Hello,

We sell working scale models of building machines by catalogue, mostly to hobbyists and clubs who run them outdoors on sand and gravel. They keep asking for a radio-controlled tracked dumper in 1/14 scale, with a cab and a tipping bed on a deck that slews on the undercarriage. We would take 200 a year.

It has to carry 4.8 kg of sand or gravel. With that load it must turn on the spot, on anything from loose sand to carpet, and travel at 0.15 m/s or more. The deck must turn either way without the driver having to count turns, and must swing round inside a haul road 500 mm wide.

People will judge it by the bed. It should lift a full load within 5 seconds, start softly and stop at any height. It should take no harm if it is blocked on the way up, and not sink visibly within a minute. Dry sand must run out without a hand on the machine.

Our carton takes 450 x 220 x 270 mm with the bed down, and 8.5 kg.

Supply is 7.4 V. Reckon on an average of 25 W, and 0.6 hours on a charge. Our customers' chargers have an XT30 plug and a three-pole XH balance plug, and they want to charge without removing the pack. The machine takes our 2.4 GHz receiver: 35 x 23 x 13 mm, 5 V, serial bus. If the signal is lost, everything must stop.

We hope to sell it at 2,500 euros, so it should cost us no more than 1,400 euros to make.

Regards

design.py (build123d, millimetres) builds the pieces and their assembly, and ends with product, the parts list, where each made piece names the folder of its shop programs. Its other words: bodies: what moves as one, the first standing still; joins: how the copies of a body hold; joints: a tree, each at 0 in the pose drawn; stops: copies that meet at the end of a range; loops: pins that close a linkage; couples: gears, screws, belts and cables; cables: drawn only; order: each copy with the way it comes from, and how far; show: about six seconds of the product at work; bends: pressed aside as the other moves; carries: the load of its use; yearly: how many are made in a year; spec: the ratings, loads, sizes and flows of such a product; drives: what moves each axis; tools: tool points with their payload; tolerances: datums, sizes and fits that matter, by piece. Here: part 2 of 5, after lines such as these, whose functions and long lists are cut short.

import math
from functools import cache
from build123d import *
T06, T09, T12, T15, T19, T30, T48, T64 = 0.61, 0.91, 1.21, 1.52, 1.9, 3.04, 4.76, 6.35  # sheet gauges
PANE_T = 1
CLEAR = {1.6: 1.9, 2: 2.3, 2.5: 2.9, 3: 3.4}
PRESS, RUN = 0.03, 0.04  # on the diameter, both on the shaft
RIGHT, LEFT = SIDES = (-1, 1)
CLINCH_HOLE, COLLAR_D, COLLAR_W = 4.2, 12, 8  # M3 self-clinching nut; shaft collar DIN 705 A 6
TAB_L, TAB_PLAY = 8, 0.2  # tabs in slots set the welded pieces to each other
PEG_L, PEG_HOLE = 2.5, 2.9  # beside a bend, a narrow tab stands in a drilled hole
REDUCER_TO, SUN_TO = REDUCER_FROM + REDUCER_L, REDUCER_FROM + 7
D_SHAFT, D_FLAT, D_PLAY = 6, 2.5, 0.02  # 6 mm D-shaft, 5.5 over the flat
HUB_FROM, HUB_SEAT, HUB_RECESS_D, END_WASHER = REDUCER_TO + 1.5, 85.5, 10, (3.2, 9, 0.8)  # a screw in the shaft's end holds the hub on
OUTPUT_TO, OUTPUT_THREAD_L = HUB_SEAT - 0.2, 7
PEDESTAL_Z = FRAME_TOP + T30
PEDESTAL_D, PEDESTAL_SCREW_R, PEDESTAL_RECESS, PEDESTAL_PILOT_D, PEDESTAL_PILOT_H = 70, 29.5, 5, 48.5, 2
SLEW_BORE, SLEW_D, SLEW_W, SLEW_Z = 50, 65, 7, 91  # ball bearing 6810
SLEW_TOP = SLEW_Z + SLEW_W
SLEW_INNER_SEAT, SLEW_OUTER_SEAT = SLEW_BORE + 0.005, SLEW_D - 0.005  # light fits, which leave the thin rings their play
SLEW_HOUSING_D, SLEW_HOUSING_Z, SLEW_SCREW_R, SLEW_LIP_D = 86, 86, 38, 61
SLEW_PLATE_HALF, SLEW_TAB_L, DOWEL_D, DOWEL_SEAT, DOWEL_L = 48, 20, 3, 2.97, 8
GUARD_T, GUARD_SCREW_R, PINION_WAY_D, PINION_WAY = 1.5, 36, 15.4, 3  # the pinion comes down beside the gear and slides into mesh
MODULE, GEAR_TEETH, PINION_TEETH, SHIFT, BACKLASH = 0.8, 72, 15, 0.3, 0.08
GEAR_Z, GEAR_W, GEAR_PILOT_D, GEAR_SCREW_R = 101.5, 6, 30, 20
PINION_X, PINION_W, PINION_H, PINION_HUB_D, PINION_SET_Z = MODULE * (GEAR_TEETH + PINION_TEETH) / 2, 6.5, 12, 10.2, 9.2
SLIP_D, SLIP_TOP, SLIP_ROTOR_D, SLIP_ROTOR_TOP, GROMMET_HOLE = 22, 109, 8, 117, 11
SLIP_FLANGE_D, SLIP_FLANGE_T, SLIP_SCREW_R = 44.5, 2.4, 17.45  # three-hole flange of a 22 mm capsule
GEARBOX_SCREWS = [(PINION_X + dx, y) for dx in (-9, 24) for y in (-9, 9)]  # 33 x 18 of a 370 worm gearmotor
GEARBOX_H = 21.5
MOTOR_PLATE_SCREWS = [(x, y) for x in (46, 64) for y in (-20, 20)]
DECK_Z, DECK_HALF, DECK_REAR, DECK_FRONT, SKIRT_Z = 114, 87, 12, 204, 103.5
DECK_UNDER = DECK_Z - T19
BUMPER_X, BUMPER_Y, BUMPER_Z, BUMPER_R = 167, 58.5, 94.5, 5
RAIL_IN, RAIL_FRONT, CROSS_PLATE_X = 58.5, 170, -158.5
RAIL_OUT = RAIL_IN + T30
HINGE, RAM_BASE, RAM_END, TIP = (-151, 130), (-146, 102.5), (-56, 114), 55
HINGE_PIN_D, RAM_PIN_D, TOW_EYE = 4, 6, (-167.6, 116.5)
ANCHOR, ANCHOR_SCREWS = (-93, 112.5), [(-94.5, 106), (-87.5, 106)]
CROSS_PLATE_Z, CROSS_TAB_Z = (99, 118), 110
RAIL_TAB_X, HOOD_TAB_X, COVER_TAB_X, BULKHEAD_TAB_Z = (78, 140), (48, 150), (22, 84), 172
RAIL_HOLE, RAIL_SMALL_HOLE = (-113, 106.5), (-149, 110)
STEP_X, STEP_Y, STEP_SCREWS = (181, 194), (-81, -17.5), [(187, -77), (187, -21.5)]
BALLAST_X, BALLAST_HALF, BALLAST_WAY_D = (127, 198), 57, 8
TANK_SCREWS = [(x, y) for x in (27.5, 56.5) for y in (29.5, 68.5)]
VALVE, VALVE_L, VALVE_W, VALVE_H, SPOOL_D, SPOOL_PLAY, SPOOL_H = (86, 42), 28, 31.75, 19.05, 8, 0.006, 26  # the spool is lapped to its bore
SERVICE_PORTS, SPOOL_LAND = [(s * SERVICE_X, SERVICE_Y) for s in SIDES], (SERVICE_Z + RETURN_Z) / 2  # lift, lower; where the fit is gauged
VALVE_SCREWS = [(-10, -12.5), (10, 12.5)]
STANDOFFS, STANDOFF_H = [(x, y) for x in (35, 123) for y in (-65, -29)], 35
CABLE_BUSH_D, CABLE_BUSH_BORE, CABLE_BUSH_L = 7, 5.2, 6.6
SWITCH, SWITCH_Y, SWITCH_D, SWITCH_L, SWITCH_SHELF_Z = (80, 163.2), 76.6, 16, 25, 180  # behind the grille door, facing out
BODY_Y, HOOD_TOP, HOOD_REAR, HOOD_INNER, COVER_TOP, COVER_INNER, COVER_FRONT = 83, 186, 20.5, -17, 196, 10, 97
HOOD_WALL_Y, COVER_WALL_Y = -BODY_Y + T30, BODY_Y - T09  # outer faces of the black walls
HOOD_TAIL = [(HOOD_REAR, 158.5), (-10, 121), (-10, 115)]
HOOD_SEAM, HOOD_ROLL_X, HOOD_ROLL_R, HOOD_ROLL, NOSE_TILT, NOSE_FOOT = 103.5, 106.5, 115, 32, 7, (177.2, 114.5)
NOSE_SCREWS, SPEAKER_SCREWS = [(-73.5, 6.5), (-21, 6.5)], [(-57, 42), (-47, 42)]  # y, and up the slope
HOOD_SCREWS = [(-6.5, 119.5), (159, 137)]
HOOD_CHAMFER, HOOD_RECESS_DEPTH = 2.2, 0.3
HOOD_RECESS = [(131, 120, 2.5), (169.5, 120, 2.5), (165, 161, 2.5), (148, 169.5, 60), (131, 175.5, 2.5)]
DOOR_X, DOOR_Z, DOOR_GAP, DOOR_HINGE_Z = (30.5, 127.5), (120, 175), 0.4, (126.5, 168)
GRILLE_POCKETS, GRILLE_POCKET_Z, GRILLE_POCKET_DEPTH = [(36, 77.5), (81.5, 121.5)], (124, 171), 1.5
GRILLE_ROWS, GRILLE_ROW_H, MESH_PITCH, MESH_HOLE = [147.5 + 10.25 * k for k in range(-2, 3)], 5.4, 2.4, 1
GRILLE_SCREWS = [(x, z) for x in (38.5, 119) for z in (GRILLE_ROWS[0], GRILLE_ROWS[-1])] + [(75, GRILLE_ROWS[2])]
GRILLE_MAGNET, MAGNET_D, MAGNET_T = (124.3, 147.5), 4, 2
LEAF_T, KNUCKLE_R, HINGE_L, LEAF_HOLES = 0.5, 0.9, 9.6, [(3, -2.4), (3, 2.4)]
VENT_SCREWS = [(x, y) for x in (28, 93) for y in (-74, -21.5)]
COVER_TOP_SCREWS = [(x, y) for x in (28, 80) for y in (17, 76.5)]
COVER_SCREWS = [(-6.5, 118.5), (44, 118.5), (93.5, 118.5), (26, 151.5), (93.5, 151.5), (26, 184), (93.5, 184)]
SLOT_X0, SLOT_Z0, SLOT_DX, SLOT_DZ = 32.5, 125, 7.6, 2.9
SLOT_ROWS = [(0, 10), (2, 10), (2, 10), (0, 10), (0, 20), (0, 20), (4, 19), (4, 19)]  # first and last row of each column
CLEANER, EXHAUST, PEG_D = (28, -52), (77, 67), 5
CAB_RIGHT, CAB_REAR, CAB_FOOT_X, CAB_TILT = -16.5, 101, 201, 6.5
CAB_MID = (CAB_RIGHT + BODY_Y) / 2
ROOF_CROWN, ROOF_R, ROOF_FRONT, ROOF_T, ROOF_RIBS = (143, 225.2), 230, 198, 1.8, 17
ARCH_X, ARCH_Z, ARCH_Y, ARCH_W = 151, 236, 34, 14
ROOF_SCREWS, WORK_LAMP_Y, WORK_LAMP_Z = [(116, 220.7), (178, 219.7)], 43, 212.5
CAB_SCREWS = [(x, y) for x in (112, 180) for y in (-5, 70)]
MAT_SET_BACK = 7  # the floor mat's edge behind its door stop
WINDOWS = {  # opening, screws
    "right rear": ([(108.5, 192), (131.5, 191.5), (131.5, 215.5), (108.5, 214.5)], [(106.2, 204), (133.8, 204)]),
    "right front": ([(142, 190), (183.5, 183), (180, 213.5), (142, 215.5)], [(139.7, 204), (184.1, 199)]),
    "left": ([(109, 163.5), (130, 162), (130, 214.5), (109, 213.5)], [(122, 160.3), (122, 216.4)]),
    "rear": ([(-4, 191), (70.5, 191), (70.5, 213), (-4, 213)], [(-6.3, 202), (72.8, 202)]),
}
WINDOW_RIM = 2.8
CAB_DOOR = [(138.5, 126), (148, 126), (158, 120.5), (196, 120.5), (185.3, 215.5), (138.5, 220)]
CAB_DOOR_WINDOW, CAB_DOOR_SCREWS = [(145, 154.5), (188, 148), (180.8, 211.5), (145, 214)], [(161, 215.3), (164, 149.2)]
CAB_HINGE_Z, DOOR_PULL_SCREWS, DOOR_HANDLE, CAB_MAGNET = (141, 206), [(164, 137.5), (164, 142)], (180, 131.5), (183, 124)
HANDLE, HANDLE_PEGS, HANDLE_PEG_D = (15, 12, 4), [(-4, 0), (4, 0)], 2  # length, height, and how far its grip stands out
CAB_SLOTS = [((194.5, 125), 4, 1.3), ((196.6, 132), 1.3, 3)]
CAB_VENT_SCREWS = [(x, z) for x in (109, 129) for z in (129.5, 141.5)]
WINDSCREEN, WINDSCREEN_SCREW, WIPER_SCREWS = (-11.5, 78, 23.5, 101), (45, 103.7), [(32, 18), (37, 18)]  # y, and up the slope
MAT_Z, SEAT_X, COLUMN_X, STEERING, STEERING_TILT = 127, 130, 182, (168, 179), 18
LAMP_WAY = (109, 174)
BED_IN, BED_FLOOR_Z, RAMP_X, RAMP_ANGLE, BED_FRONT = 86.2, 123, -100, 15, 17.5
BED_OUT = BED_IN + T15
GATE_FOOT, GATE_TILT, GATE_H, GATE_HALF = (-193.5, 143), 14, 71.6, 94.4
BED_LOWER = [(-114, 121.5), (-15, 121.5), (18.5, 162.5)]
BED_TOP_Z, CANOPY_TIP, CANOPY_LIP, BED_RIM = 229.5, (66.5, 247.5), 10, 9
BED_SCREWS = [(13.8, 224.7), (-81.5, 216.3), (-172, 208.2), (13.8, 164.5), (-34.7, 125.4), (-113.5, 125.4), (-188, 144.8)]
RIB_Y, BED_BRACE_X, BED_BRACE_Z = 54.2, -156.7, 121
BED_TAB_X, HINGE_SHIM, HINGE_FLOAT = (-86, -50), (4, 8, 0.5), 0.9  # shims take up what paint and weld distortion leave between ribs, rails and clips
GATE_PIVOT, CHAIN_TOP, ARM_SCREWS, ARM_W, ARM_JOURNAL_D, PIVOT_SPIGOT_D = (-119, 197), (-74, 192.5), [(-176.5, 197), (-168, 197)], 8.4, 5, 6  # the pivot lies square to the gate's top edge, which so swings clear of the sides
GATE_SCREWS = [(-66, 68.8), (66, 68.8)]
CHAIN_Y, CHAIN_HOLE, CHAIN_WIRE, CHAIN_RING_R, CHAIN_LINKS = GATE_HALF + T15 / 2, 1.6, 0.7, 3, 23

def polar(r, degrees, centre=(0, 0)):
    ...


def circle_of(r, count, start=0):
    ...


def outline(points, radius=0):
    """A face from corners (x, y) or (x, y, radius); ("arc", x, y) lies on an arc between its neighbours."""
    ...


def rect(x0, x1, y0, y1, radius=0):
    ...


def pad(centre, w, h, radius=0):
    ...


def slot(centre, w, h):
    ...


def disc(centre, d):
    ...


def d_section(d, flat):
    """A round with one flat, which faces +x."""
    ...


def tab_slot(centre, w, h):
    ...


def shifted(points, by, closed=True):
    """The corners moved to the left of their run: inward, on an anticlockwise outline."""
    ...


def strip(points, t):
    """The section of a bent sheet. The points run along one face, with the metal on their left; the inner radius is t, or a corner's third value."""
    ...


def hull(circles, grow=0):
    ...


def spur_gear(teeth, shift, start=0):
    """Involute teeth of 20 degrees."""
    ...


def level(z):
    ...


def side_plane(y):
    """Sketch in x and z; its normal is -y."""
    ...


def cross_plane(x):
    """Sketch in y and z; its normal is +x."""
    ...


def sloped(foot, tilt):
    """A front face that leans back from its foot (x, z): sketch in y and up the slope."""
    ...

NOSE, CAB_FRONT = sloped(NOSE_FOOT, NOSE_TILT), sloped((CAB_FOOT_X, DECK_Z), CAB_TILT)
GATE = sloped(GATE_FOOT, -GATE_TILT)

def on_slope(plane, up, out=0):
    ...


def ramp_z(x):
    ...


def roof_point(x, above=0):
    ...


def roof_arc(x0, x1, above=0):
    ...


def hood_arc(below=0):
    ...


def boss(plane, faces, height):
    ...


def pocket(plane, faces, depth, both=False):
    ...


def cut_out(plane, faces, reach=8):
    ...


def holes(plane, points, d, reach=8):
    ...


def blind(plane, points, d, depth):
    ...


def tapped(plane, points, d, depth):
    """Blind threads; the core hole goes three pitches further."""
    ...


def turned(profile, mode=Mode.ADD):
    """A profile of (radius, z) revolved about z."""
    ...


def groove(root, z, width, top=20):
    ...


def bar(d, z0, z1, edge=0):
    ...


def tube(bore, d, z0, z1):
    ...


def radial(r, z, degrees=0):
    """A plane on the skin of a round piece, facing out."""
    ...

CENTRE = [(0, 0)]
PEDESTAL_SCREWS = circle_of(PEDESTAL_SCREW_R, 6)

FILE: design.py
def make_reducer_output():
    with BuildPart() as output:
        bar(21.9, SUN_TO + 0.1, REDUCER_TO - 8.1)
        bar(D_SHAFT - D_PLAY, REDUCER_TO - 9, OUTPUT_TO, 0.4)
        pocket(level(HUB_SEAT), rect(D_FLAT - D_PLAY / 2, 4, -4, 4), HUB_SEAT - HUB_FROM)
        blind(level(OUTPUT_TO), CENTRE, 3, OUTPUT_THREAD_L)
    return output.part


# ================================================================ slew
SLEW_SCREWS, GEAR_SCREWS, SLIP_SCREWS = circle_of(SLEW_SCREW_R, 6, 30), circle_of(GEAR_SCREW_R, 6, 30), circle_of(SLIP_SCREW_R, 3, 60)
SLEW_DOWELS, GUARD_SCREWS = circle_of(SLEW_SCREW_R, 2), circle_of(GUARD_SCREW_R, 3)[1:]
SLIP_FLANGE_Z, SLEW_PLATE_TOP = PEDESTAL_Z + PEDESTAL_RECESS, SLEW_TOP + T30


def make_pedestal():
    r, seat, pilot, bore, top = PEDESTAL_D / 2, SLEW_INNER_SEAT / 2, (GEAR_PILOT_D - RUN) / 2, SLIP_D / 2 + 0.1, SLEW_TOP - 0.2
    recess, spigot, foot = SLIP_FLANGE_D / 2 + 0.5, PEDESTAL_PILOT_D / 2, PEDESTAL_Z - PEDESTAL_PILOT_H
    with BuildPart() as pedestal:
        turned([(recess, foot), (spigot - 0.4, foot), (spigot, foot + 0.4), (spigot, PEDESTAL_Z), (r, PEDESTAL_Z), (r, 84.5), (r - 0.5, 85), (27, 85), (27, SLEW_Z), (seat, SLEW_Z), (seat, top - 0.5), (seat - 0.5, top),
                (pilot, top), (pilot, top + 3), (pilot - 0.5, top + 3.5), (bore, top + 3.5), (bore, SLIP_FLANGE_Z), (recess, SLIP_FLANGE_Z)])
        tapped(level(PEDESTAL_Z).reverse(), PEDESTAL_SCREWS, 3, 5.8)
        tapped(level(SLIP_FLANGE_Z).reverse(), [(x, -y) for x, y in SLIP_SCREWS], 4, 7)
        tapped(level(top), GEAR_SCREWS, 3, 7.5)
    return pedestal.part


def make_slew_housing():
    r, seat = SLEW_HOUSING_D / 2, SLEW_OUTER_SEAT / 2
    with BuildPart() as housing:
        turned([(SLEW_LIP_D / 2, SLEW_HOUSING_Z), (r - 1, SLEW_HOUSING_Z), (r, SLEW_HOUSING_Z + 1), (r, SLEW_TOP), (seat + 0.5, SLEW_TOP), (seat, SLEW_TOP - 0.5), (seat, SLEW_Z), (SLEW_LIP_D / 2, SLEW_Z)])
        tapped(level(SLEW_TOP), SLEW_SCREWS, 3, 6.5)
        blind(level(SLEW_TOP), SLEW_DOWELS, DOWEL_SEAT, SLEW_TOP - SLEW_HOUSING_Z)
    return housing.part


def make_slew_gear():
    with BuildPart() as gear:
        boss(level(GEAR_Z), spur_gear(GEAR_TEETH, -SHIFT), GEAR_W)
        bar(53, SLEW_TOP, GEAR_Z)
        holes(level(GEAR_Z), CENTRE, GEAR_PILOT_D)
        holes(level(GEAR_Z), GEAR_SCREWS, CLEAR[3])
    return gear.part


def make_slew_pinion():
    with BuildPart() as pinion:
        boss(Plane.XY, spur_gear(PINION_TEETH, SHIFT), PINION_W)
        bar(PINION_HUB_D, PINION_W, PINION_H)
        pocket(level(PINION_H), d_section(D_SHAFT, D_FLAT), PINION_H)
        blind(radial(PINION_HUB_D / 2, PINION_SET_Z), CENTRE, 3, PINION_HUB_D / 2)
    return pinion.part


def make_slew_guard():
    """Shuts gear and pinion in, between the slew plate and the deck."""
    top, pinion_way = DECK_UNDER - 0.2, lambda wall: slot((PINION_X + PINION_WAY / 2, 0), PINION_WAY_D + PINION_WAY + 2 * wall, PINION_WAY_D + 2 * wall)
    with BuildPart() as guard:
        boss(level(SLEW_PLATE_TOP), [disc((0, 0), SLEW_LIP_D + 2 * GUARD_T), pinion_way(GUARD_T)], top - SLEW_PLATE_TOP)
        boss(level(SLEW_PLATE_TOP), [hull([(p, 3), ((0, 0), 8)]) for p in GUARD_SCREWS], GUARD_T)
        blind(level(top - GUARD_T), CENTRE, SLEW_LIP_D, top - SLEW_TOP)
        cut_out(level(top), [pinion_way(0), disc((0, 0), GROMMET_HOLE + 4)], top - SLEW_TOP)
        holes(level(SLEW_PLATE_TOP), GUARD_SCREWS, CLEAR[2], GUARD_T)
    return guard.part


def make_motor_plate():
    with BuildPart() as plate:
        boss(Plane.XY, outline([(20.5, -16), (38, -16), (40, -24), (70, -24), (70, 24), (40, 24), (38, 16), (20.5, 16)], 1.5), T19)
        holes(Plane.XY, GEARBOX_SCREWS, CLEAR[3])
        holes(Plane.XY, [(PINION_X, 0)], 9)
        cut_out(Plane.XY, [slot(p, CLEAR[3] + 1.5, CLEAR[3]) for p in MOTOR_PLATE_SCREWS])  # the slots set the backlash
    return plate.part


GEARBOX_Z = DECK_Z + T19


def make_slew_gearmotor():
    with BuildPart() as motor:
        boss(Plane.XY, rect(PINION_X - 15, PINION_X + 31, -16, 16, 3), GEARBOX_H)
        boss(cross_plane(PINION_X + 31), disc((0, 12.6), 24.4), 29)
        blind(Plane.XY.reverse(), GEARBOX_SCREWS, 3, 6)
        blind(Plane.XY.reverse(), [(PINION_X, 0)], D_SHAFT + RUN, 5)
        blind(level(14), [(PINION_X, 0)], 14, 9)
    return motor.part


def make_slew_gearmotor_shaft():
    with BuildPart() as shaft:
        bar(D_SHAFT - RUN, GEAR_Z - GEARBOX_Z, 5.1)
        bar(13.8, 5.1, 13.9)
        pocket(level(GEAR_Z + PINION_H - GEARBOX_Z), rect(D_FLAT - RUN / 2, 4, -4, 4), PINION_H)
    return shaft.part


def make_slip_ring_stator():
    with BuildPart() as stator:
        tube(SLIP_ROTOR_D + RUN, SLIP_D, SLIP_FLANGE_Z, SLIP_TOP)
        bar(SLIP_FLANGE_D, SLIP_FLANGE_Z - SLIP_FLANGE_T, SLIP_FLANGE_Z)
        blind(level(SLIP_TOP - 3), CENTRE, 12, 20)
        holes(level(SLIP_FLANGE_Z), SLIP_SCREWS, 5.5, SLIP_FLANGE_T)
    return stator.part


def make_slip_ring_rotor():
    with BuildPart() as rotor:
        bar(11.8, SLIP_TOP - 22.9, SLIP_TOP - 3.1)
        bar(SLIP_ROTOR_D, SLIP_TOP - 3.1, SLIP_ROTOR_TOP)
    return rotor.part


def make_cable_bush():
    with BuildPart() as bush:
        tube(CABLE_BUSH_BORE, CABLE_BUSH_D + 0.1, -CABLE_BUSH_L + 1, 0)
        tube(CABLE_BUSH_BORE, CABLE_BUSH_D + 1.6, 0, 1)
    return bush.part


def make_grommet():
    with BuildPart() as grommet:
        tube(SLIP_ROTOR_D - 0.2, 14, -1.3, T19 + 1.3)
        groove(GROMMET_HOLE / 2, 0, T19)
    return grommet.part


# ================================================================ deck
VALVE_SCREW_POINTS = [(VALVE[0] + x, VALVE[1] + y) for x, y in VALVE_SCREWS]
DECK_NUTS = MOTOR_PLATE_SCREWS + TANK_SCREWS + VALVE_SCREW_POINTS + STANDOFFS + CAB_SCREWS


def make_deck():
    x, y, bend = DECK_FRONT - T19, DECK_HALF - T19, 2 * T19
    with BuildPart() as deck:
        half = [(-12, 15, 6), (DECK_REAR, 22, 4), (DECK_REAR, DECK_HALF - bend - 2), (BUMPER_X + 2, DECK_HALF - bend - 2), (BUMPER_X + 2, y), (x, y, BUMPER_R), (x, BUMPER_Y + 2), (DECK_FRONT - bend - 2, BUMPER_Y + 2)]
        boss(level(DECK_UNDER), outline(half + [(p[0], -p[1], *p[2:]) for p in half[::-1]]), T19)
        boss(cross_plane(DECK_REAR), strip([(DECK_HALF, SKIRT_Z), (DECK_HALF, DECK_Z), (-DECK_HALF, DECK_Z), (-DECK_HALF, SKIRT_Z)], T19), BUMPER_X - DECK_REAR)
        boss(side_plane(BUMPER_Y), strip([(DECK_FRONT, SKIRT_Z), (DECK_FRONT, DECK_Z), (DECK_FRONT - 10, DECK_Z)], T19), 2 * BUMPER_Y)
        top = level(DECK_Z)
        holes(top, CENTRE, GROMMET_HOLE, 2)
        cut_out(top, outline([(22, -23.5), (37.5, -23.5), (37.5, -13), (66, -13), (66, 13), (37.5, 13), (37.5, 23.5), (22, 23.5)], 2), 2)
        (lift_x, port_y), (lower_x, _) = ((VALVE[0] + a, VALVE[1] + b) for a, b in SERVICE_PORTS)
        cut_out(top, [slot((lift_x - 4.5, port_y), 18, 9), slot((lower_x, port_y - 4.5), 9, 18)], 2)
        cut_out(top, [tab_slot((a, s * (RAIL_IN + T30 / 2)), TAB_L, T30) for a in RAIL_TAB_X for s in SIDES], 2)
        cut_out(top, [tab_slot((a, HOOD_WALL_Y + T12 / 2), TAB_L, T12) for a in HOOD_TAB_X], 2)
        holes(top, [(a, COVER_WALL_Y - T12 / 2) for a in COVER_TAB_X], PEG_HOLE, 2)
        holes(top, DECK_NUTS, CLINCH_HOLE, 2)
        holes(top, STEP_SCREWS, 2, 2)
    return deck.part


def bumper(side):
    path = [(BUMPER_X, -DECK_HALF), (DECK_FRONT, -DECK_HALF, BUMPER_R), (DECK_FRONT, -BUMPER_Y)]
    with BuildPart() as corner:
        boss(level(BUMPER_Z), strip(path, T19), DECK_Z - BUMPER_Z)
        cut_out(side_plane(-DECK_HALF), outline([(BUMPER_X, SKIRT_Z), (BUMPER_X + 4, SKIRT_Z), (BUMPER_X + 22, BUMPER_Z), (BUMPER_X, BUMPER_Z)]), 3)
        cut_out(cross_plane(DECK_FRONT), outline([(-BUMPER_Y, SKIRT_Z), (-BUMPER_Y - 3, SKIRT_Z), (-BUMPER_Y - 16, BUMPER_Z), (-BUMPER_Y, BUMPER_Z)]), 3)
        if side == LEFT:
            mirror(corner.part, Plane.XZ, mode=Mode.REPLACE)
    return corner.part


def make_right_bumper():
    return bumper(RIGHT)


def make_left_bumper():
    return bumper(LEFT)


def make_ballast():
    """Under the front of the deck; its holes clear a cab nut and a step screw."""
    with BuildPart() as ballast:
        boss(Plane.XY, rect(*BALLAST_X, -BALLAST_HALF, BALLAST_HALF, 2), T64)
        holes(Plane.XY, [CAB_SCREWS[2], STEP_SCREWS[1]], BALLAST_WAY_D)
    return ballast.part


def make_rail():
    hx, hz = HINGE
    with BuildPart() as rail:
        boss(Plane.XY, outline([(RAIL_FRONT - 16, SLEW_TOP), (RAIL_FRONT, 106), (RAIL_FRONT, DECK_UNDER), (DECK_REAR - 0.3, DECK_UNDER), (DECK_REAR - 0.3, DECK_Z),
                                (-20, DECK_Z), (-26, BED_FLOOR_Z), (-34, BED_FLOOR_Z), (-40, DECK_Z),  # the bed rests here
                                (-130, DECK_Z, 25), polar(4.8, 40, HINGE), ("arc", *polar(4.8, 100, HINGE)), polar(4.8, 160, HINGE), (-159.5, 120.5, 4), (-168, 120.5), ("arc", -171.8, 117.5), (-170, 113),
                                (-162, 107, 10), (-158.5, 94.5, 4), (-140, 94.5, 6), (-134, SLEW_TOP, 6)]), T30)
        boss(Plane.XY, [pad((x, DECK_UNDER), TAB_L, 2 * T19 - TAB_PLAY) for x in RAIL_TAB_X], T30)
        cut_out(Plane.XY, [pad((0, SLEW_TOP), SLEW_TAB_L + TAB_PLAY, 2 * T30), tab_slot((CROSS_PLATE_X + T19 / 2, CROSS_TAB_Z), T19 + 0.1, TAB_L)])
        holes(Plane.XY, [HINGE], HINGE_PIN_D)
        holes(Plane.XY, [RAM_BASE], RAM_PIN_D)
        holes(Plane.XY, [TOW_EYE, RAIL_HOLE], 3.4)
        holes(Plane.XY, [RAIL_SMALL_HOLE], 2)
        holes(Plane.XY, ANCHOR_SCREWS, 3)
    return rail.part


def make_slew_plate():
    with BuildPart() as plate:
        boss(Plane.XY, [pad((0, 0), 2 * SLEW_PLATE_HALF, 2 * RAIL_IN), pad((0, 0), SLEW_TAB_L, 2 * RAIL_OUT)], T30)
        holes(Plane.XY, CENTRE, SLEW_LIP_D)
        holes(Plane.XY, SLEW_SCREWS, CLEAR[3])
        cut_out(Plane.XY, [slot(SLEW_DOWELS[0], DOWEL_D + 1, DOWEL_D + 0.1), disc(SLEW_DOWELS[1], DOWEL_D + 0.1)])
        holes(Plane.XY, GUARD_SCREWS, 2)
    return plate.part


def make_cross_plate():
    with BuildPart() as plate:
        boss(Plane.XY, [rect(-RAIL_IN, RAIL_IN, *CROSS_PLATE_Z), pad((0, CROSS_TAB_Z), 2 * RAIL_OUT, TAB_L)], T19)
    return plate.part


def chain_bracket(side):
    x, z = ANCHOR
    path = [(ANCHOR_SCREWS[1][0] + 4, -RAIL_OUT), (x - 10.5, -RAIL_OUT), (x - 7.5, -GATE_HALF - T15), (x + 3.5, -GATE_HALF - T15)]
    with BuildPart() as bracket:
        boss(level(z - 4), strip(path, T15), 6.6)
        boss(side_plane(-RAIL_OUT), outline([(x - 5, z), (x - 5, 101.5, 1), (path[0][0], 101.5, 1), (path[0][0], z)]), T15)
        holes(side_plane(-RAIL_OUT), ANCHOR_SCREWS, CLEAR[3], 2)
        holes(side_plane(-GATE_HALF), [ANCHOR], CHAIN_HOLE, 2)
        if side == LEFT:
            mirror(bracket.part, Plane.XZ, mode=Mode.REPLACE)
    return bracket.part


def make_right_chain_bracket():
    return chain_bracket(RIGHT)


def make_left_chain_bracket():
    return chain_bracket(LEFT)


def make_step_plate():
    with BuildPart() as step:
        boss(Plane.XY, rect(*STEP_X, *STEP_Y, 0.8), T12)
        holes(Plane.XY, [(184 + 3.5 * i, -60 + 5.5 * k + 1.5 * i) for i in range(3) for k in range(6) if (i, k) != (2, 0)], 1.9)
        holes(Plane.XY, [(STEP_X[1], -57)], 4)
        holes(Plane.XY, STEP_SCREWS, CLEAR[2])
    return step.part


# ================================================================ hood and cover
WALL_DROP = 2 * T12 + 0.1  # a wall's edge lies this far under its bent tabs
BULKHEAD_X = HOOD_REAR + 2


def wall_tabs(y, places, length):
    """A wall's tabs in the deck, and its slot for the bulkhead; y is its left face."""
    boss(side_plane(y), [pad((x, DECK_Z), length, 2 * T19) for x in places], T12)
    cut_out(side_plane(y), tab_slot((BULKHEAD_X + T12 / 2, BULKHEAD_TAB_Z), T12, TAB_L), 2)


def make_hood_wall():
    y, top, back = HOOD_WALL_Y, HOOD_TOP - WALL_DROP, -T09 - WALL_DROP
    nose = lambda up, out=back: on_slope(NOSE, up, out)
    with BuildPart() as wall:
        boss(side_plane(y + T12), outline([(nose(0)[0], DECK_Z), nose(37), (*nose(37, 4), 1), (*nose(50.5, 4), 1), nose(50.5), *hood_arc(WALL_DROP), (HOOD_REAR + 0.5, top),
                                           (HOOD_REAR + 0.5, 158), (-9.5, 120.5), (-9.5, DECK_Z)]), T12)
        for x, hole_y in VENT_SCREWS[::2]:
            boss(cross_plane(x - 4), strip([(hole_y + 3.5, HOOD_TOP), (y, HOOD_TOP), (y, top - 2)], T12), 8)
        across_nose = Plane(NOSE.origin + NOSE.y_dir * 1.5, x_dir=NOSE.z_dir, z_dir=NOSE.y_dir)
        boss(across_nose, strip([(-8, y), (-T09, y), (-T09, HOOD_INNER - 0.5)], T12), 10)
        wall_tabs(y + T12, HOOD_TAB_X, TAB_L)
        face = side_plane(y)
        cut_out(face, tab_slot((SWITCH[0], SWITCH_SHELF_Z - T09 / 2), 2 * TAB_L, T12), 2)
        cut_out(face, rect(DOOR_X[0] + 4.5, GRILLE_MAGNET[0] - 2.4, DOOR_Z[0] + 2.6, DOOR_Z[1] - 2.6, 1), 2)
        holes(face, HOOD_SCREWS, 2, 2)
        holes(face, [nose(40, 1.5), nose(48, 1.5)], 1.7, 2)  # mirror lug
        holes(level(HOOD_TOP), VENT_SCREWS[::2], 2, 2)
        holes(NOSE, NOSE_SCREWS, 2, 3)
    return wall.part


def make_cover_wall():
    y, top = COVER_WALL_Y, COVER_TOP - WALL_DROP
    with BuildPart() as wall:
        boss(side_plane(y), outline([(COVER_FRONT, DECK_Z), (COVER_FRONT, 186), (89, top), (HOOD_REAR + 0.5, top), (HOOD_REAR + 0.5, 158), (-9.5, 120.5), (-9.5, DECK_Z)]), T12)
        for x, hole_y in COVER_TOP_SCREWS[1::2]:
            boss(cross_plane(x - 4), strip([(y, top - 2), (y, COVER_TOP), (hole_y - 3.5, COVER_TOP)], T12), 8)
        wall_tabs(y, COVER_TAB_X, PEG_L)
        cut_out(side_plane(y), rect(29, 90.5, 122, 182.5, 2), 2)
        holes(side_plane(y), COVER_SCREWS, 2, 2)
        holes(level(COVER_TOP), COVER_TOP_SCREWS[1::2], 2, 2)
    return wall.part


def make_bulkhead():
    x, right, left = BULKHEAD_X, HOOD_WALL_Y + T12, COVER_WALL_Y - T12
    with BuildPart() as bulkhead:
        boss(side_plane(left), strip([(x, COVER_TOP - WALL_DROP), (x, 159.4), (5.5, 138.5)], T12), left - right)
        boss(cross_plane(x), rect(right - T12, left + T12, BULKHEAD_TAB_Z - TAB_L / 2, BULKHEAD_TAB_Z + TAB_L / 2), T12)
        cut_out(cross_plane(x), rect(right - 1, COVER_INNER + 2.5, HOOD_TOP - WALL_DROP, COVER_TOP), 3)
    return bulkhead.part


def make_switch_bracket():
    (x, z), wall = SWITCH, HOOD_WALL_Y + T12
    with BuildPart() as bracket:
        boss(cross_plane(x - 11), strip([(T09 - SWITCH_Y, z - 10.5), (T09 - SWITCH_Y, SWITCH_SHELF_Z), (wall, SWITCH_SHELF_Z)], T09), 22)
        boss(level(SWITCH_SHELF_Z - T09), rect(x - TAB_L, x + TAB_L, HOOD_WALL_Y, wall), T09)
        holes(side_plane(-SWITCH_Y), [SWITCH], SWITCH_D + 0.2, 2)
    return bracket.part


def hinge_screws(x, heights, way):
    return [(x + way * a, z + b) for z in heights for a, b in LEAF_HOLES]


def make_hood_side():
    front, face = lambda up: on_slope(NOSE, up, -1), side_plane(-BODY_Y)
    with BuildPart() as side:
        boss(side_plane(HOOD_WALL_Y), outline([(front(0.6)[0], HOOD_TAIL[-1][1]), (front(52.3)[0], hood_arc()[0][1] - (front(52.3)[0] - hood_arc()[0][0]) * math.tan(math.radians(HOOD_ROLL))),
                                               *hood_arc(), (HOOD_REAR, HOOD_TOP), *HOOD_TAIL]), T30)
        chamfer([e for e in side.faces().sort_by(Axis.Y)[0].edges() if min(v.Z for v in e.vertices()) > 162], HOOD_CHAMFER)
        cut_out(face, rect(*DOOR_X, *DOOR_Z, 0.5))
        pocket(face, outline(HOOD_RECESS), HOOD_RECESS_DEPTH)
        cut_out(face, [slot((134.5, z), 4.6, 2.2) for z in (130, 164)])
        holes(face, HOOD_SCREWS, CLEAR[2])
        holes(face, hinge_screws(DOOR_X[0], DOOR_HINGE_Z, -1), 1.6)
    return side.part

def grille_windows():
    """x from, x to and z of each opening; they stop short of the screws."""
    for a, b in GRILLE_POCKETS:
        for z in GRILLE_ROWS:
            pads = [x for x, h in GRILLE_SCREWS if h == z and a < x < b]
            yield max([a + 0.5] + [x + 2.8 for x in pads if x - a < 8]), min([b - 0.5] + [x - 2.8 for x in pads if b - x < 8]), z


def grille_fields():
    return [rect(a, b, *GRILLE_POCKET_Z, 1.7) for a, b in GRILLE_POCKETS]


def make_grille_door():
    face = side_plane(-BODY_Y)
    with BuildPart() as door:
        boss(side_plane(HOOD_WALL_Y), rect(DOOR_X[0] + DOOR_GAP, DOOR_X[1] - DOOR_GAP, DOOR_Z[0] + DOOR_GAP, DOOR_Z[1] - DOOR_GAP, 0.8), T30)
        pocket(face, grille_fields(), GRILLE_POCKET_DEPTH)
        cut_out(face, [rect(a, b, z - GRILLE_ROW_H / 2, z + GRILLE_ROW_H / 2, 1.3) for a, b, z in grille_windows()])
        holes(face, GRILLE_SCREWS, CLEAR[2])
        holes(face, hinge_screws(DOOR_X[0], DOOR_HINGE_Z, 1), 1.6)
        pocket(Plane((GRILLE_MAGNET[0], HOOD_WALL_Y, GRILLE_MAGNET[1]), z_dir=(0, 1, 0)), disc((0, 0), MAGNET_D + 0.1), MAGNET_T + 0.1)
    return door.part


def make_grille_mesh():
    points = [(a + 1 + MESH_PITCH * (k + 0.5 * (row == 0)), z + 1.6 * row) for a, b, z in grille_windows() for row in (-1, 0, 1) for k in range(int((b - a - 2) / MESH_PITCH + 0.5 * (row != 0) + 0.5))]
    with BuildPart() as mesh:
        boss(side_plane(HOOD_WALL_Y + T06), rect(DOOR_X[0] + 5.2, GRILLE_MAGNET[0] - 2.8, DOOR_Z[0] + 3, DOOR_Z[1] - 3, 1), T06)
        holes(side_plane(HOOD_WALL_Y), [p for p in points if p[0] < GRILLE_MAGNET[0] - 4], MESH_HOLE, 1)
        holes(side_plane(HOOD_WALL_Y), GRILLE_SCREWS, CLEAR[2], 1)
    return mesh.part


def make_hood_nose():
    top, roll = HOOD_TOP + T09, math.radians(HOOD_ROLL)
    knee = (HOOD_ROLL_X + (HOOD_ROLL_R + T09) * math.tan(roll / 2), top)
    down = lambda s: polar(s, -HOOD_ROLL, knee)
    reach = -NOSE.to_local_coords(Vector(knee[0], 0, knee[1])).Z / math.cos(roll + math.radians(NOSE_TILT))
    height = math.dist(down(reach), NOSE_FOOT)
    with BuildPart() as nose:
        boss(side_plane(HOOD_INNER), strip([down(reach - 1.1), (*knee, HOOD_ROLL_R), (HOOD_SEAM, top)], T09), HOOD_INNER - HOOD_WALL_Y + 0.5)
        boss(side_plane(-36), strip([on_slope(NOSE, height - 3), down(reach), down(reach - 1.6)], T09), 26)  # the bridge that is folded
        boss(NOSE, rect(HOOD_WALL_Y + T12 + 0.3, HOOD_INNER, 0, height - 1.1), -T09)
        holes(NOSE, NOSE_SCREWS + SPEAKER_SCREWS, CLEAR[2], 2)
    return nose.part


def make_vent_panel():
    with BuildPart() as panel:
        boss(Plane.XY, rect(HOOD_REAR + 2, HOOD_SEAM - 0.8, HOOD_WALL_Y - 0.5, HOOD_INNER, 0.5), T09)
        cut_out(Plane.XY, [slot((x, -73 + 7.3 * k), 1.3, 5.2) for x in range(36, 88, 3) for k in range(5) if x > 60 or k < 2], 1)
        holes(Plane.XY, VENT_SCREWS, CLEAR[2])
        holes(Plane.XY, [CLEANER], PEG_D + 0.2)
    return panel.part


def make_middle_cover():
    with BuildPart() as cover:
        boss(cross_plane(HOOD_REAR + 2.2), strip([(COVER_INNER + 11, COVER_TOP), (COVER_INNER, COVER_TOP), (COVER_INNER, HOOD_TOP), (HOOD_INNER - 9, HOOD_TOP)], T12), 63)
        boss(level(HOOD_TOP - T12), rect(80, COVER_FRONT, HOOD_INNER - 9, COVER_INNER - 2), T12)
        holes(level(HOOD_TOP), VENT_SCREWS[1::2], 2, 2)
        holes(level(COVER_TOP), COVER_TOP_SCREWS[::2], 2, 2)
    return cover.part


COVER_EDGE = [(COVER_FRONT, 186.5), (COVER_FRONT - 9.5, COVER_TOP)]


def make_cover_side():
    face = side_plane(BODY_Y)
    with BuildPart() as side:
        boss(face, outline([(COVER_FRONT, HOOD_TAIL[-1][1], 1), *COVER_EDGE, (HOOD_REAR, COVER_TOP), *HOOD_TAIL]), T09)
        cut_out(face, [slot((SLOT_X0 + SLOT_DX * i, SLOT_Z0 + SLOT_DZ * k), 5.6, 1.3) for i, rows in enumerate(SLOT_ROWS) for k in range(*rows)], 1)
        cut_out(face, [pad((85.5, 128), 9.5, 9.5, 2), pad((44.5, 125), 4.6, 5.4, 0.5), slot((19, 139.5), 1.6, 13.5), slot((51, 160), 4.4, 1.8), slot((51, 179), 4.4, 1.8), disc((31.5, 160), 3)], 1)
        cut_out(face, [slot((x, HOOD_TAIL[-1][1]), 8, 3) for x in (31, 86)], 1)
        holes(face, COVER_SCREWS, CLEAR[2], 1)
    return side.part


def make_cover_top():
    (x0, z0), (x1, z1) = COVER_EDGE
    top = level(COVER_TOP)
    with BuildPart() as panel:
        boss(side_plane(BODY_Y), strip([(x0 + 0.5, z0 + 0.8), (x1 + 0.9, z1 + T09), (HOOD_REAR, z1 + T09)], T09), BODY_Y - COVER_INNER + 1)
        cut_out(top, [slot((x, y), 1.5, 4) for x in range(33, 70, 3) for y in range(18, 79, 6)], 1)
        holes(top, COVER_TOP_SCREWS, CLEAR[2], 1)
        holes(top, [EXHAUST], PEG_D + 0.2, 1)
    return panel.part


def make_air_cleaner():
    height, bend = 8.8, 7.5
    with BuildPart() as cleaner:
        boss(level(-T09), disc((0, 0), PEG_D), T09)
        boss(Plane.XY, disc((0, 0), 12), height - bend)
        revolve(level(height - bend) * disc((0, 0), 12), Axis((bend, 0, height - bend), (0, 1, 0)), 90)
        boss(cross_plane(bend), disc((0, height), 16), 17)
        for x in (bend + 1.5, bend + 11):  # straps with their clamps and feet
            boss(cross_plane(x), [disc((0, height), 17.4), pad((0, height), 21, 3.6), pad((0, 2), 9, 4)], 2.6)
        boss(cross_plane(bend + 15), pad((0, height), 23, 16, 5.5), 8)
        fillet(cleaner.faces().sort_by(Axis.X)[-1].edges(), 1)
        blind(cross_plane(bend + 23), [(3 * i - 7.5, height + 3 * k - 4.5) for i in range(6) for k in range(4)], 1.5, 2)
    return cleaner.part


def make_exhaust():
    with BuildPart() as pipe:
        boss(level(-T09), disc((0, 0), PEG_D), T09)
        boss(Plane.XY, disc((0, 0), 8.5), 9)
        for d, mode in ((8.5, Mode.ADD), (6.3, Mode.SUBTRACT)):
            revolve(level(9) * disc((0, 0), d), Axis((7, 0, 9), (0, 1, 0)), 75, mode=mode)
    return pipe.part


# ================================================================ cab
CAB_IN = (CAB_RIGHT + T12, BODY_Y - T12)
WINDOW_PLANES = {"right rear": (side_plane(CAB_RIGHT), 1), "right front": (side_plane(CAB_RIGHT), 1), "left": (side_plane(BODY_Y), -1), "rear": (cross_plane(CAB_REAR), -1)}  # and the way out
CAB_FRONT_H = 107.2


def make_cab_shell():
    top_front = on_slope(CAB_FRONT, CAB_FRONT_H)[0]
    left = side_plane(BODY_Y)
    with BuildPart() as shell:
        boss(level(DECK_Z), strip([(CAB_FOOT_X, BODY_Y), (CAB_REAR, BODY_Y), (CAB_REAR, CAB_RIGHT), (CAB_FOOT_X, CAB_RIGHT)], T12), 120)
        flank = [(CAB_REAR, DECK_Z), (CAB_FOOT_X, DECK_Z), *roof_arc(top_front, CAB_REAR + 3), (CAB_REAR + 3, roof_point(CAB_REAR)[1]), (CAB_REAR, roof_point(CAB_REAR)[1])]
        extrude(Plane.XZ * outline(flank), 100, both=True, mode=Mode.INTERSECT)
        boss(left, outline([on_slope(CAB_FRONT, 7, -1), (*on_slope(CAB_FRONT, 7, 4), 1), (*on_slope(CAB_FRONT, 20, 4), 1), on_slope(CAB_FRONT, 20, -1)]), T12)  # handrail lug
        holes(left, [on_slope(CAB_FRONT, 11, 1.8)], 1.7, 2)
        cut_out(left, outline([(105, 110), (105, 121.5, 1), (147, 121.5), (157, 116), (205, 116), (205, 110)]), 2)
        cut_out(left, outline(CAB_DOOR, 1), 2)
        holes(left, CAB_VENT_SCREWS, 2, 2)
        holes(left, hinge_screws(CAB_DOOR[0][0], CAB_HINGE_Z, -1), 1.6, 2)
        cut_out(side_plane(CAB_RIGHT), [slot(*mark) for mark in CAB_SLOTS], 2)
        holes(side_plane(CAB_RIGHT), [LAMP_WAY], CABLE_BUSH_D, 2)
        for y in (CAB_RIGHT, BODY_Y):
            holes(side_plane(y), ROOF_SCREWS, 2.4, 2)
        for name, (opening, screws) in WINDOWS.items():
            cut_out(WINDOW_PLANES[name][0], outline(opening, 1.2), 2)
            holes(WINDOW_PLANES[name][0], screws, 2, 2)
    return shell.part


def make_cab_front():
    with BuildPart() as front:
        boss(CAB_FRONT, rect(*CAB_IN, 0.3, CAB_FRONT_H - 0.2), -T12)
        cut_out(CAB_FRONT, [rect(*WINDSCREEN, 1), pad((63, 15.5), 7, 5.5, 0.6)])
        holes(CAB_FRONT, WIPER_SCREWS, 2)
        holes(CAB_FRONT, [WINDSCREEN_SCREW], CLEAR[2])
    return front.part


def make_cab_floor():
    with BuildPart() as floor:
        boss(Plane.XY, outline([(CAB_REAR + T12, CAB_IN[0], T12), (CAB_FOOT_X - 1.36, CAB_IN[0]), (CAB_FOOT_X - 1.36, CAB_IN[1] - 3), (CAB_REAR + T12, CAB_IN[1] - 3)]), T12)
        holes(Plane.XY, CAB_SCREWS, CLEAR[3])
    return floor.part


def make_cab_door():
    face = side_plane(BODY_Y)
    with BuildPart() as door:
        boss(face, outline(shifted(CAB_DOOR, DOOR_GAP), 1), T12)
        cut_out(face, outline(CAB_DOOR_WINDOW, 1))
        holes(face, [(DOOR_HANDLE[0] + x, DOOR_HANDLE[1]) for x, _ in HANDLE_PEGS], HANDLE_PEG_D + 0.2)
        holes(face, CAB_DOOR_SCREWS, CLEAR[2])
        holes(face, DOOR_PULL_SCREWS, CLEAR[1.6])
        holes(face, hinge_screws(CAB_DOOR[0][0], CAB_HINGE_Z, 1), 1.6)
    return door.part


def make_door_handle():
    """A dish with a grip across it."""
    length, height, out = HANDLE
    with BuildPart() as handle:
        boss(Plane.XY, slot((0, 0), length, height), 1.8)
        pocket(level(1.8), slot((0, 0), length - 2.6, height - 2.6), 1)
        boss(Plane.XY, slot((0, 0), length - 2, 2), out)
        boss(level(out - 1.2), slot((0, 0), length - 1, 3.4), 1.2)
        boss(Plane.XY, [disc(p, HANDLE_PEG_D) for p in HANDLE_PEGS], -T12)
    return handle.part


def make_door_pull():
    with BuildPart() as pull:
        boss(side_plane(CAB_IN[1]), rect(160.5, 173, 134.5, 145, 2), T15)
        holes(side_plane(BODY_Y), DOOR_PULL_SCREWS, 1.6)
    return pull.part


def window_layer(name, start, t, open_middle):
    """A pane, or the frame over it, from start outside the wall."""
    (opening, screws), (plane, way) = WINDOWS[name], WINDOW_PLANES[name]
    with BuildPart() as layer:
        boss(plane.offset(way * start), [outline(shifted(opening, -WINDOW_RIM), 2.5), *(disc(p, 4.6) for p in screws)], way * t)
        if open_middle:
            cut_out(plane, outline(opening, 1.2))
        holes(plane, screws, CLEAR[2])
    return layer.part


def make_right_rear_pane():
    return window_layer("right rear", 0, PANE_T, False)


def make_right_rear_window_frame():
    return window_layer("right rear", PANE_T, T06, True)


def make_right_front_pane():
    return window_layer("right front", 0, PANE_T, False)


def make_right_front_window_frame():
    return window_layer("right front", PANE_T, T06, True)


def make_left_pane():
    return window_layer("left", 0, PANE_T, False)


def make_left_window_frame():
    return window_layer("left", PANE_T, T06, True)


def make_rear_pane():
    return window_layer("rear", 0, PANE_T, False)


def make_rear_window_frame():
    return window_layer("rear", PANE_T, T06, True)


def make_door_pane():
    face = side_plane(CAB_IN[1])
    with BuildPart() as pane:
        boss(face, [outline(shifted(CAB_DOOR_WINDOW, -2), 2), *(disc(p, 4.6) for p in CAB_DOOR_SCREWS)], PANE_T)
        holes(face, CAB_DOOR_SCREWS, CLEAR[2])
    return pane.part


def make_windscreen():
    y0, y1, low, high = WINDSCREEN
    with BuildPart() as pane:
        boss(CAB_FRONT.offset(-T12), rect(y0 - 2.5, y1 + 2.5, low - 2.5, CAB_FRONT_H - 0.5, 1), -PANE_T)
        holes(CAB_FRONT, [WINDSCREEN_SCREW], CLEAR[2])
        holes(CAB_FRONT, [(CAB_MID + s * WORK_LAMP_Y, 99) for s in SIDES], 2.4)  # lamp wires
    return pane.part


def make_cab_vent():
    face = side_plane(BODY_Y + T06)
    with BuildPart() as vent:
        boss(face, rect(106, 132, 126.5, 144.5, 1.5), T06)
        cut_out(face, [pad((x, 135.5), 5, 8.5, 0.5) for x in (115.5, 122.5)])
        holes(face, CAB_VENT_SCREWS, CLEAR[2])
    return vent.part


def make_wiper():
    blade_y, knuckle = -5, 51.5  # arms and blade are one flat cutting
    with BuildPart() as wiper:
        boss(CAB_FRONT, [slot((blade_y, 51), 1.4, 52), slot((blade_y + 2, knuckle - 0.5), 8, 4.4), *(disc(p, 4.6) for p in WIPER_SCREWS), pad(((WIPER_SCREWS[0][0] + WIPER_SCREWS[1][0]) / 2, WIPER_SCREWS[0][1]), 5, 3),
                         *(hull([(p, 0.7), ((blade_y + 3.6 * k, knuckle), 0.7)]) for k, p in enumerate(WIPER_SCREWS))], T09)
        holes(CAB_FRONT, WIPER_SCREWS, CLEAR[2])
    return wiper.part


WORK_LAMP_X = (190.8, 197)
BEACON_Z = roof_point(ARCH_X, ROOF_T)[1]


def make_roof():
    y0, y1 = CAB_RIGHT - 0.7, BODY_Y + 0.7
    band = lambda low, high: outline(roof_arc(CAB_REAR, ROOF_FRONT, low) + roof_arc(ROOF_FRONT, CAB_REAR, high))
    arch = lambda rise: outline([roof_point(ARCH_X - 34, 1), (ARCH_X - 22, roof_point(ARCH_X - 22, ROOF_T + 0.6 + rise)[1], 30), (ARCH_X, ARCH_Z + rise, 9),
                                 (ARCH_X + 22, roof_point(ARCH_X + 22, ROOF_T + 0.8 + rise)[1], 30), roof_point(ARCH_X + 36, 1), roof_point(ARCH_X, 1)])
    rib_pitch = (y1 - y0 - 4.4) / (ROOF_RIBS - 1)
    with BuildPart() as roof:
        boss(side_plane(y1), band(0, ROOF_T), y1 - y0)
        boss(Plane.XZ, [Pos(0, 0, -y1 + k * rib_pitch) * band(1, ROOF_T + 0.9) for k in range(ROOF_RIBS)], 4.4)
        for y in (CAB_MID + s * ARCH_Y for s in SIDES):
            boss(side_plane(y + ARCH_W / 2), arch(0), ARCH_W)
            boss(side_plane(y + ARCH_W / 2), [Pos(0, 0, k * (ARCH_W - 3.4) / 2) * arch(0.8) for k in range(3)], 3.4)
            cut_out(side_plane(y), outline([(ARCH_X - 14, BEACON_Z + 0.3), (ARCH_X + 12, BEACON_Z + 0.3), (ARCH_X, ARCH_Z - 2, 3)]), ARCH_W / 2)
            blind(level(BEACON_Z + 1), [(ARCH_X, y)], 4.1, 6)
        for x, z in ROOF_SCREWS:  # screw blocks
            for y in (CAB_IN[0] + 7.1, CAB_IN[1] - 0.1):
                boss(side_plane(y), outline([(x - 4, z - 3), (x + 4, z - 3), roof_point(x + 4, 0.5), roof_point(x - 4, 0.5)]), 7)
                holes(side_plane(y - 3.5), [(x, z)], 1.75, 3.5)
        for y in (CAB_MID + s * WORK_LAMP_Y for s in SIDES):
            a, b = WORK_LAMP_X
            boss(side_plane(y + 4.5), outline([(a, 209.3), (b - 1, 208.3), roof_point(b, 0.5), roof_point(a, 0.5)]), 9)
            holes(cross_plane(a), [(y, WORK_LAMP_Z)], 3.1)
            pocket(cross_plane(a + 1.2), disc((y, WORK_LAMP_Z), 4), 1.2)
            pocket(cross_plane(b + 1), pad((y, WORK_LAMP_Z + 0.3), 6.4, 6, 1), 2.4)
    return roof.part


def make_cab_floor_mat():
    x0, x1, y0, y1 = CAB_REAR + 4, 189, CAB_IN[0] + 3, CAB_IN[1] - 0.05
    low = DECK_Z + T12
    with BuildPart() as mat:
        boss(level(low), rect(x0, x1, y0, y1 - MAT_SET_BACK, 2), MAT_Z - low)
        pocket(level(low).reverse(), rect(x0 + 2, x1 - 2, -y1 + MAT_SET_BACK + 2, -y0 - 2, 1), MAT_Z - low - 2)
        boss(level(CAB_MAGNET[1] - 3), rect(CAB_MAGNET[0] - 6, CAB_MAGNET[0] + 6, y1 - 9, y1), MAT_Z - CAB_MAGNET[1] + 3)  # door stop
        pocket(Plane((CAB_MAGNET[0], y1, CAB_MAGNET[1]), z_dir=(0, 1, 0)), disc((0, 0), MAGNET_D + 0.1), MAGNET_T)
        blind(level(MAT_Z), CAB_SCREWS, 7.5, MAT_Z - low)
        holes(level(MAT_Z), [(SEAT_X, CAB_MID), (COLUMN_X, CAB_MID)], PEG_D + 0.2, 2)
    return mat.part


def make_seat():
    with BuildPart() as seat:
        boss(side_plane(17), outline([(-14, 28), (19, 28), (19, 38), (-7, 36), (-13, 66), (-14, 79), (-21, 79), (-20, 64)], 2.5), 34)
        extrude(Plane.YZ * outline([(-17, 20), (17, 20), (17, 62, 20), (11, 78.5, 5), (-11, 78.5, 5), (-17, 62, 20)]), 30, both=True, mode=Mode.INTERSECT)
        boss(Plane.XY, pad((0, 0), 24, 24, 3), 29)
        for y in (24, -16):  # arm rests with their levers
            boss(side_plane(y), outline([(-12, 30), (20, 30), (22, 41), (10, 44), (-14, 44)], 2), 8)
            boss(level(41), disc((15, y - 4), 2.4), 8)
            with Locations((15, y - 4, 50)):
                Sphere(2.2)
        boss(level(-2), disc((0, 0), PEG_D), 2)
    return seat.part


STEERING_PLANE = Plane((STEERING[0] - COLUMN_X, 0, STEERING[1] - MAT_Z), x_dir=(0, 1, 0), z_dir=(-math.sin(math.radians(STEERING_TILT)), 0, math.cos(math.radians(STEERING_TILT))))


def make_steering_column():
    with BuildPart() as column:
        boss(side_plane(8), outline([(-6, 0), (8, 0), (7, 16, 20), (1, 34, 30), (-7, 48, 2), (-17, 44.5, 2), (-9, 26, 30)]), 16)
        boss(level(9), [Pos(0, 0, 4 * k) * pad((0.2 - 0.3 * k, 0), 16.5, 17.5, 2) for k in range(3)], 2)  # bellows
        boss(STEERING_PLANE.offset(-2), disc((0, 0), 4), -6)
        boss(STEERING_PLANE.offset(-2), disc((0, 0), 2.4), 2)
        boss(level(-2), disc((0, 0), PEG_D), 2)
    return column.part


def make_steering_wheel():
    with BuildPart() as wheel:
        Torus(11.5, 1.1)
        boss(level(-0.6), [Rot(0, 0, a) * rect(0, 11.5, -1, 1) for a in (90, 210, 330)], 1.2)
        bar(6.5, -2, 1.4, 0.4)
        blind(level(0.2), CENTRE, 2.6, 3)
    return wheel.part


# ================================================================ bed and gate
CANOPY_ANGLE = math.degrees(math.atan2(CANOPY_TIP[1] - BED_TOP_Z, CANOPY_TIP[0] - BED_FRONT))
BED_OUTLINE = [GATE_FOOT, *BED_LOWER, (BED_LOWER[-1][0], BED_TOP_Z), on_slope(GATE, GATE_H)]


def bed_edge_z(x):
    (x0, z0), (x1, z1) = BED_OUTLINE[-2:]
    return z0 + (x - x0) * (z1 - z0) / (x1 - x0)


def make_tub():
    rear = GATE_FOOT[0] + 1.8
    with BuildPart() as tub:
        boss(side_plane(BED_IN), strip([(rear, ramp_z(rear)), (RAMP_X, BED_FLOOR_Z), (BED_LOWER[1][0] - 0.3, BED_FLOOR_Z), (BED_FRONT, BED_LOWER[2][1] + 0.3), (BED_FRONT, BED_TOP_Z), CANOPY_TIP,
                                        polar(CANOPY_LIP, CANOPY_ANGLE + 90, CANOPY_TIP)], T12), 2 * BED_IN)
        boss(level(BED_FLOOR_Z), [pad((x, 0), TAB_L, 2 * BED_OUT) for x in BED_TAB_X], T12)
        cut_out(level(BED_FLOOR_Z), [tab_slot((x, s * (RIB_Y + T30 / 2)), TAB_L, T30) for x in BED_TAB_X for s in SIDES], 2)
        lip = sloped(CANOPY_TIP, CANOPY_ANGLE)
        holes(lip, [(s * (BED_IN - 4.5), 5.5) for s in SIDES], 2.4, 2)
    return tub.part


def make_bed_side():
    tip, eye = polar(0.6, CANOPY_ANGLE - 45, CANOPY_TIP), -156
    with BuildPart() as side:
        boss(Plane.XY, outline([*BED_OUTLINE[:-1], tip, (*polar(CANOPY_LIP + 0.5, CANOPY_ANGLE + 90, tip), 1), (-5.5, 238.5, 3), (-8, bed_edge_z(-8)),
                                (eye + 11, bed_edge_z(eye + 11), 4), (eye + 4, bed_edge_z(eye) + 7, 4), (eye - 4.5, bed_edge_z(eye) + 6.5, 4), (eye - 10, bed_edge_z(eye - 10), 4), (*BED_OUTLINE[-1], 1)]), T15)
        cut_out(Plane.XY, [slot((eye, bed_edge_z(eye) + 3.2), 6.4, 3.6), disc((-1.5, 234), 5), disc((61, 249.8), 2.4)])  # lifting eyes
        cut_out(Plane.XY, [tab_slot((x, BED_FLOOR_Z + T12 / 2), TAB_L, T12) for x in BED_TAB_X])
        holes(Plane.XY, BED_SCREWS, 2)
        holes(Plane.XY, [GATE_PIVOT], PIVOT_SPIGOT_D)
    return side.part


def make_bed_frame():
    with BuildPart() as frame:
        boss(Plane.XY, outline([(GATE_FOOT[0] + 0.3, GATE_FOOT[1]), *BED_OUTLINE[1:-1], (BED_OUTLINE[-1][0] + 0.3, BED_OUTLINE[-1][1])], 1), T15)
        cut_out(Plane.XY, outline(shifted(BED_OUTLINE, BED_RIM), 1))
        holes(Plane.XY, BED_SCREWS, CLEAR[2])
    return frame.part


def make_bed_rib():
    hx, ex = HINGE[0], RAM_END[0]
    with BuildPart() as rib:
        boss(Plane.XY, outline([(hx - 6, ramp_z(hx - 6)), polar(5, 180, HINGE), ("arc", *polar(5, 225, HINGE)), polar(5, 265, HINGE), (RAMP_X, 120), (ex - 11, 120, 2),
                                polar(6, 205, RAM_END), ("arc", *polar(6, 270, RAM_END)), polar(6, 315, RAM_END), (ex + 15, 120, 4), (-20, 120), (-20, BED_FLOOR_Z), (RAMP_X, BED_FLOOR_Z)]), T30)
        boss(Plane.XY, [pad((x, BED_FLOOR_Z), TAB_L, 2 * T12) for x in BED_TAB_X], T30)
        holes(Plane.XY, [HINGE], HINGE_PIN_D)
        holes(Plane.XY, [RAM_END], RAM_PIN_D)
    return rib.part


def make_bed_brace():
    with BuildPart() as brace:
        boss(Plane.XY, rect(-RIB_Y, RIB_Y, BED_BRACE_Z, ramp_z(BED_BRACE_X + T12)), T12)
    return brace.part


HINGE_CLIP_Y = RIB_Y - HINGE_FLOAT


def make_hinge_pin():
    r, end = (HINGE_PIN_D - RUN) / 2, HINGE_CLIP_Y - 2.2
    with BuildPart() as pin:
        turned([(0, end), (r - 0.4, end), (r, end + 0.4), (r, RAIL_OUT), (3.5, RAIL_OUT), (3.5, RAIL_OUT + 1.2), (3, RAIL_OUT + 1.7), (0, RAIL_OUT + 1.7)])
        groove(1.6, HINGE_CLIP_Y - 0.7, 0.7)
    return pin.part


def make_gate_panel():
    across = Plane(GATE.origin + GATE.y_dir, x_dir=GATE.z_dir, z_dir=GATE.y_dir)
    arm_z, face = GATE_PIVOT[1], side_plane(0)
    with BuildPart() as panel:
        boss(across, strip([(22, GATE_HALF), (-T12, GATE_HALF), (-T12, -GATE_HALF), (22, -GATE_HALF)], T12), GATE_H - 0.5)
        cut_out(face, outline([on_slope(GATE, 0, 7.5), on_slope(GATE, 0, 30), on_slope(GATE, 80, 30), on_slope(GATE, 80, 7.5), (-171.4, arm_z + 4.2), (-162.5, arm_z + 4.2), (-162.5, arm_z - 4.2), (-173.9, arm_z - 6)]), 100)
        boss(GATE, outline([(-GATE_HALF + 4, 2), (-GATE_HALF + 4, 1), (-60, -5.5), (60, -5.5), (GATE_HALF - 4, 1), (GATE_HALF - 4, 2)]), -T12)
        holes(face, ARM_SCREWS, 2, 100)
        holes(GATE, GATE_SCREWS, CLEAR[2])
    return panel.part


def make_gate_frame():
    w, inner = GATE_HALF - 0.4, GATE_HALF - 8
    with BuildPart() as frame:
        boss(GATE.offset(-T12), outline([(-w, 0.8), (-60, -5.5), (60, -5.5), (w, 0.8), (w, GATE_H + 0.5), (-w, GATE_H + 0.5)], 1), -T48)
        cut_out(GATE, [rect(-inner, inner, 37.5, 65.8, 1), outline([(-inner, 5.5), (-59, 0.5), (59, 0.5), (inner, 5.5), (inner, 31.5), (-inner, 31.5)], 1)])
        holes(GATE, GATE_SCREWS, 2)
    return frame.part


def make_gate_arm():
    (x, z), (cx, cz), h = GATE_PIVOT, CHAIN_TOP, ARM_W / 2
    with BuildPart() as arm:
        boss(Plane.XY, outline([(-183, z - h), (cx - 7, z - h), (cx - 4.5, cz - 2.8), (cx + 4.5, cz - 2.8), (cx + 4.5, z + h), (-181, z + h)], 1), T15)
        holes(Plane.XY, [GATE_PIVOT], ARM_JOURNAL_D)
        holes(Plane.XY, [(cx - 2, z + 0.8)], 3.2)
        holes(Plane.XY, [CHAIN_TOP], CHAIN_HOLE)
        holes(Plane.XY, ARM_SCREWS, CLEAR[2])
    return arm.part


PIVOT_TO, PIVOT_THREAD_L = GATE_HALF + T15 + 0.2, 7


def make_gate_pivot():
    r, spigot = (ARM_JOURNAL_D - 0.1) / 2, PIVOT_SPIGOT_D / 2 - 0.1
    with BuildPart() as pivot:
        turned([(0, BED_IN), (spigot, BED_IN), (spigot, BED_OUT), (4.5, BED_OUT), (4.5, GATE_HALF - 0.2), (r, GATE_HALF - 0.2), (r, PIVOT_TO), (0, PIVOT_TO)])
        tapped(level(PIVOT_TO), CENTRE, 3, PIVOT_THREAD_L)
    return pivot.part


CHAIN_L = math.dist(CHAIN_TOP, ANCHOR)


def make_chain():
    """Along z from the wire of one end ring to that of the other; the rings lie in the plane of y and z."""
    wire, first = CHAIN_WIRE / 2, 2 * CHAIN_RING_R - CHAIN_WIRE / 2
    step = (CHAIN_L - 2 * first) / CHAIN_LINKS
    with BuildPart() as chain:
        with Locations(*(Pos(0, 0, z) * Rot(0, 90, 0) for z in (CHAIN_RING_R, CHAIN_L - CHAIN_RING_R))):
            Torus(CHAIN_RING_R, wire + 0.05)
        with Locations(*(Pos(0, 0, first + step * (k + 0.5)) * Rot(0, 0, 90 * k + 90) * Rot(0, 90, 0) for k in range(CHAIN_LINKS))):
            Torus(step / 2 + 0.22, wire)
    return chain.part
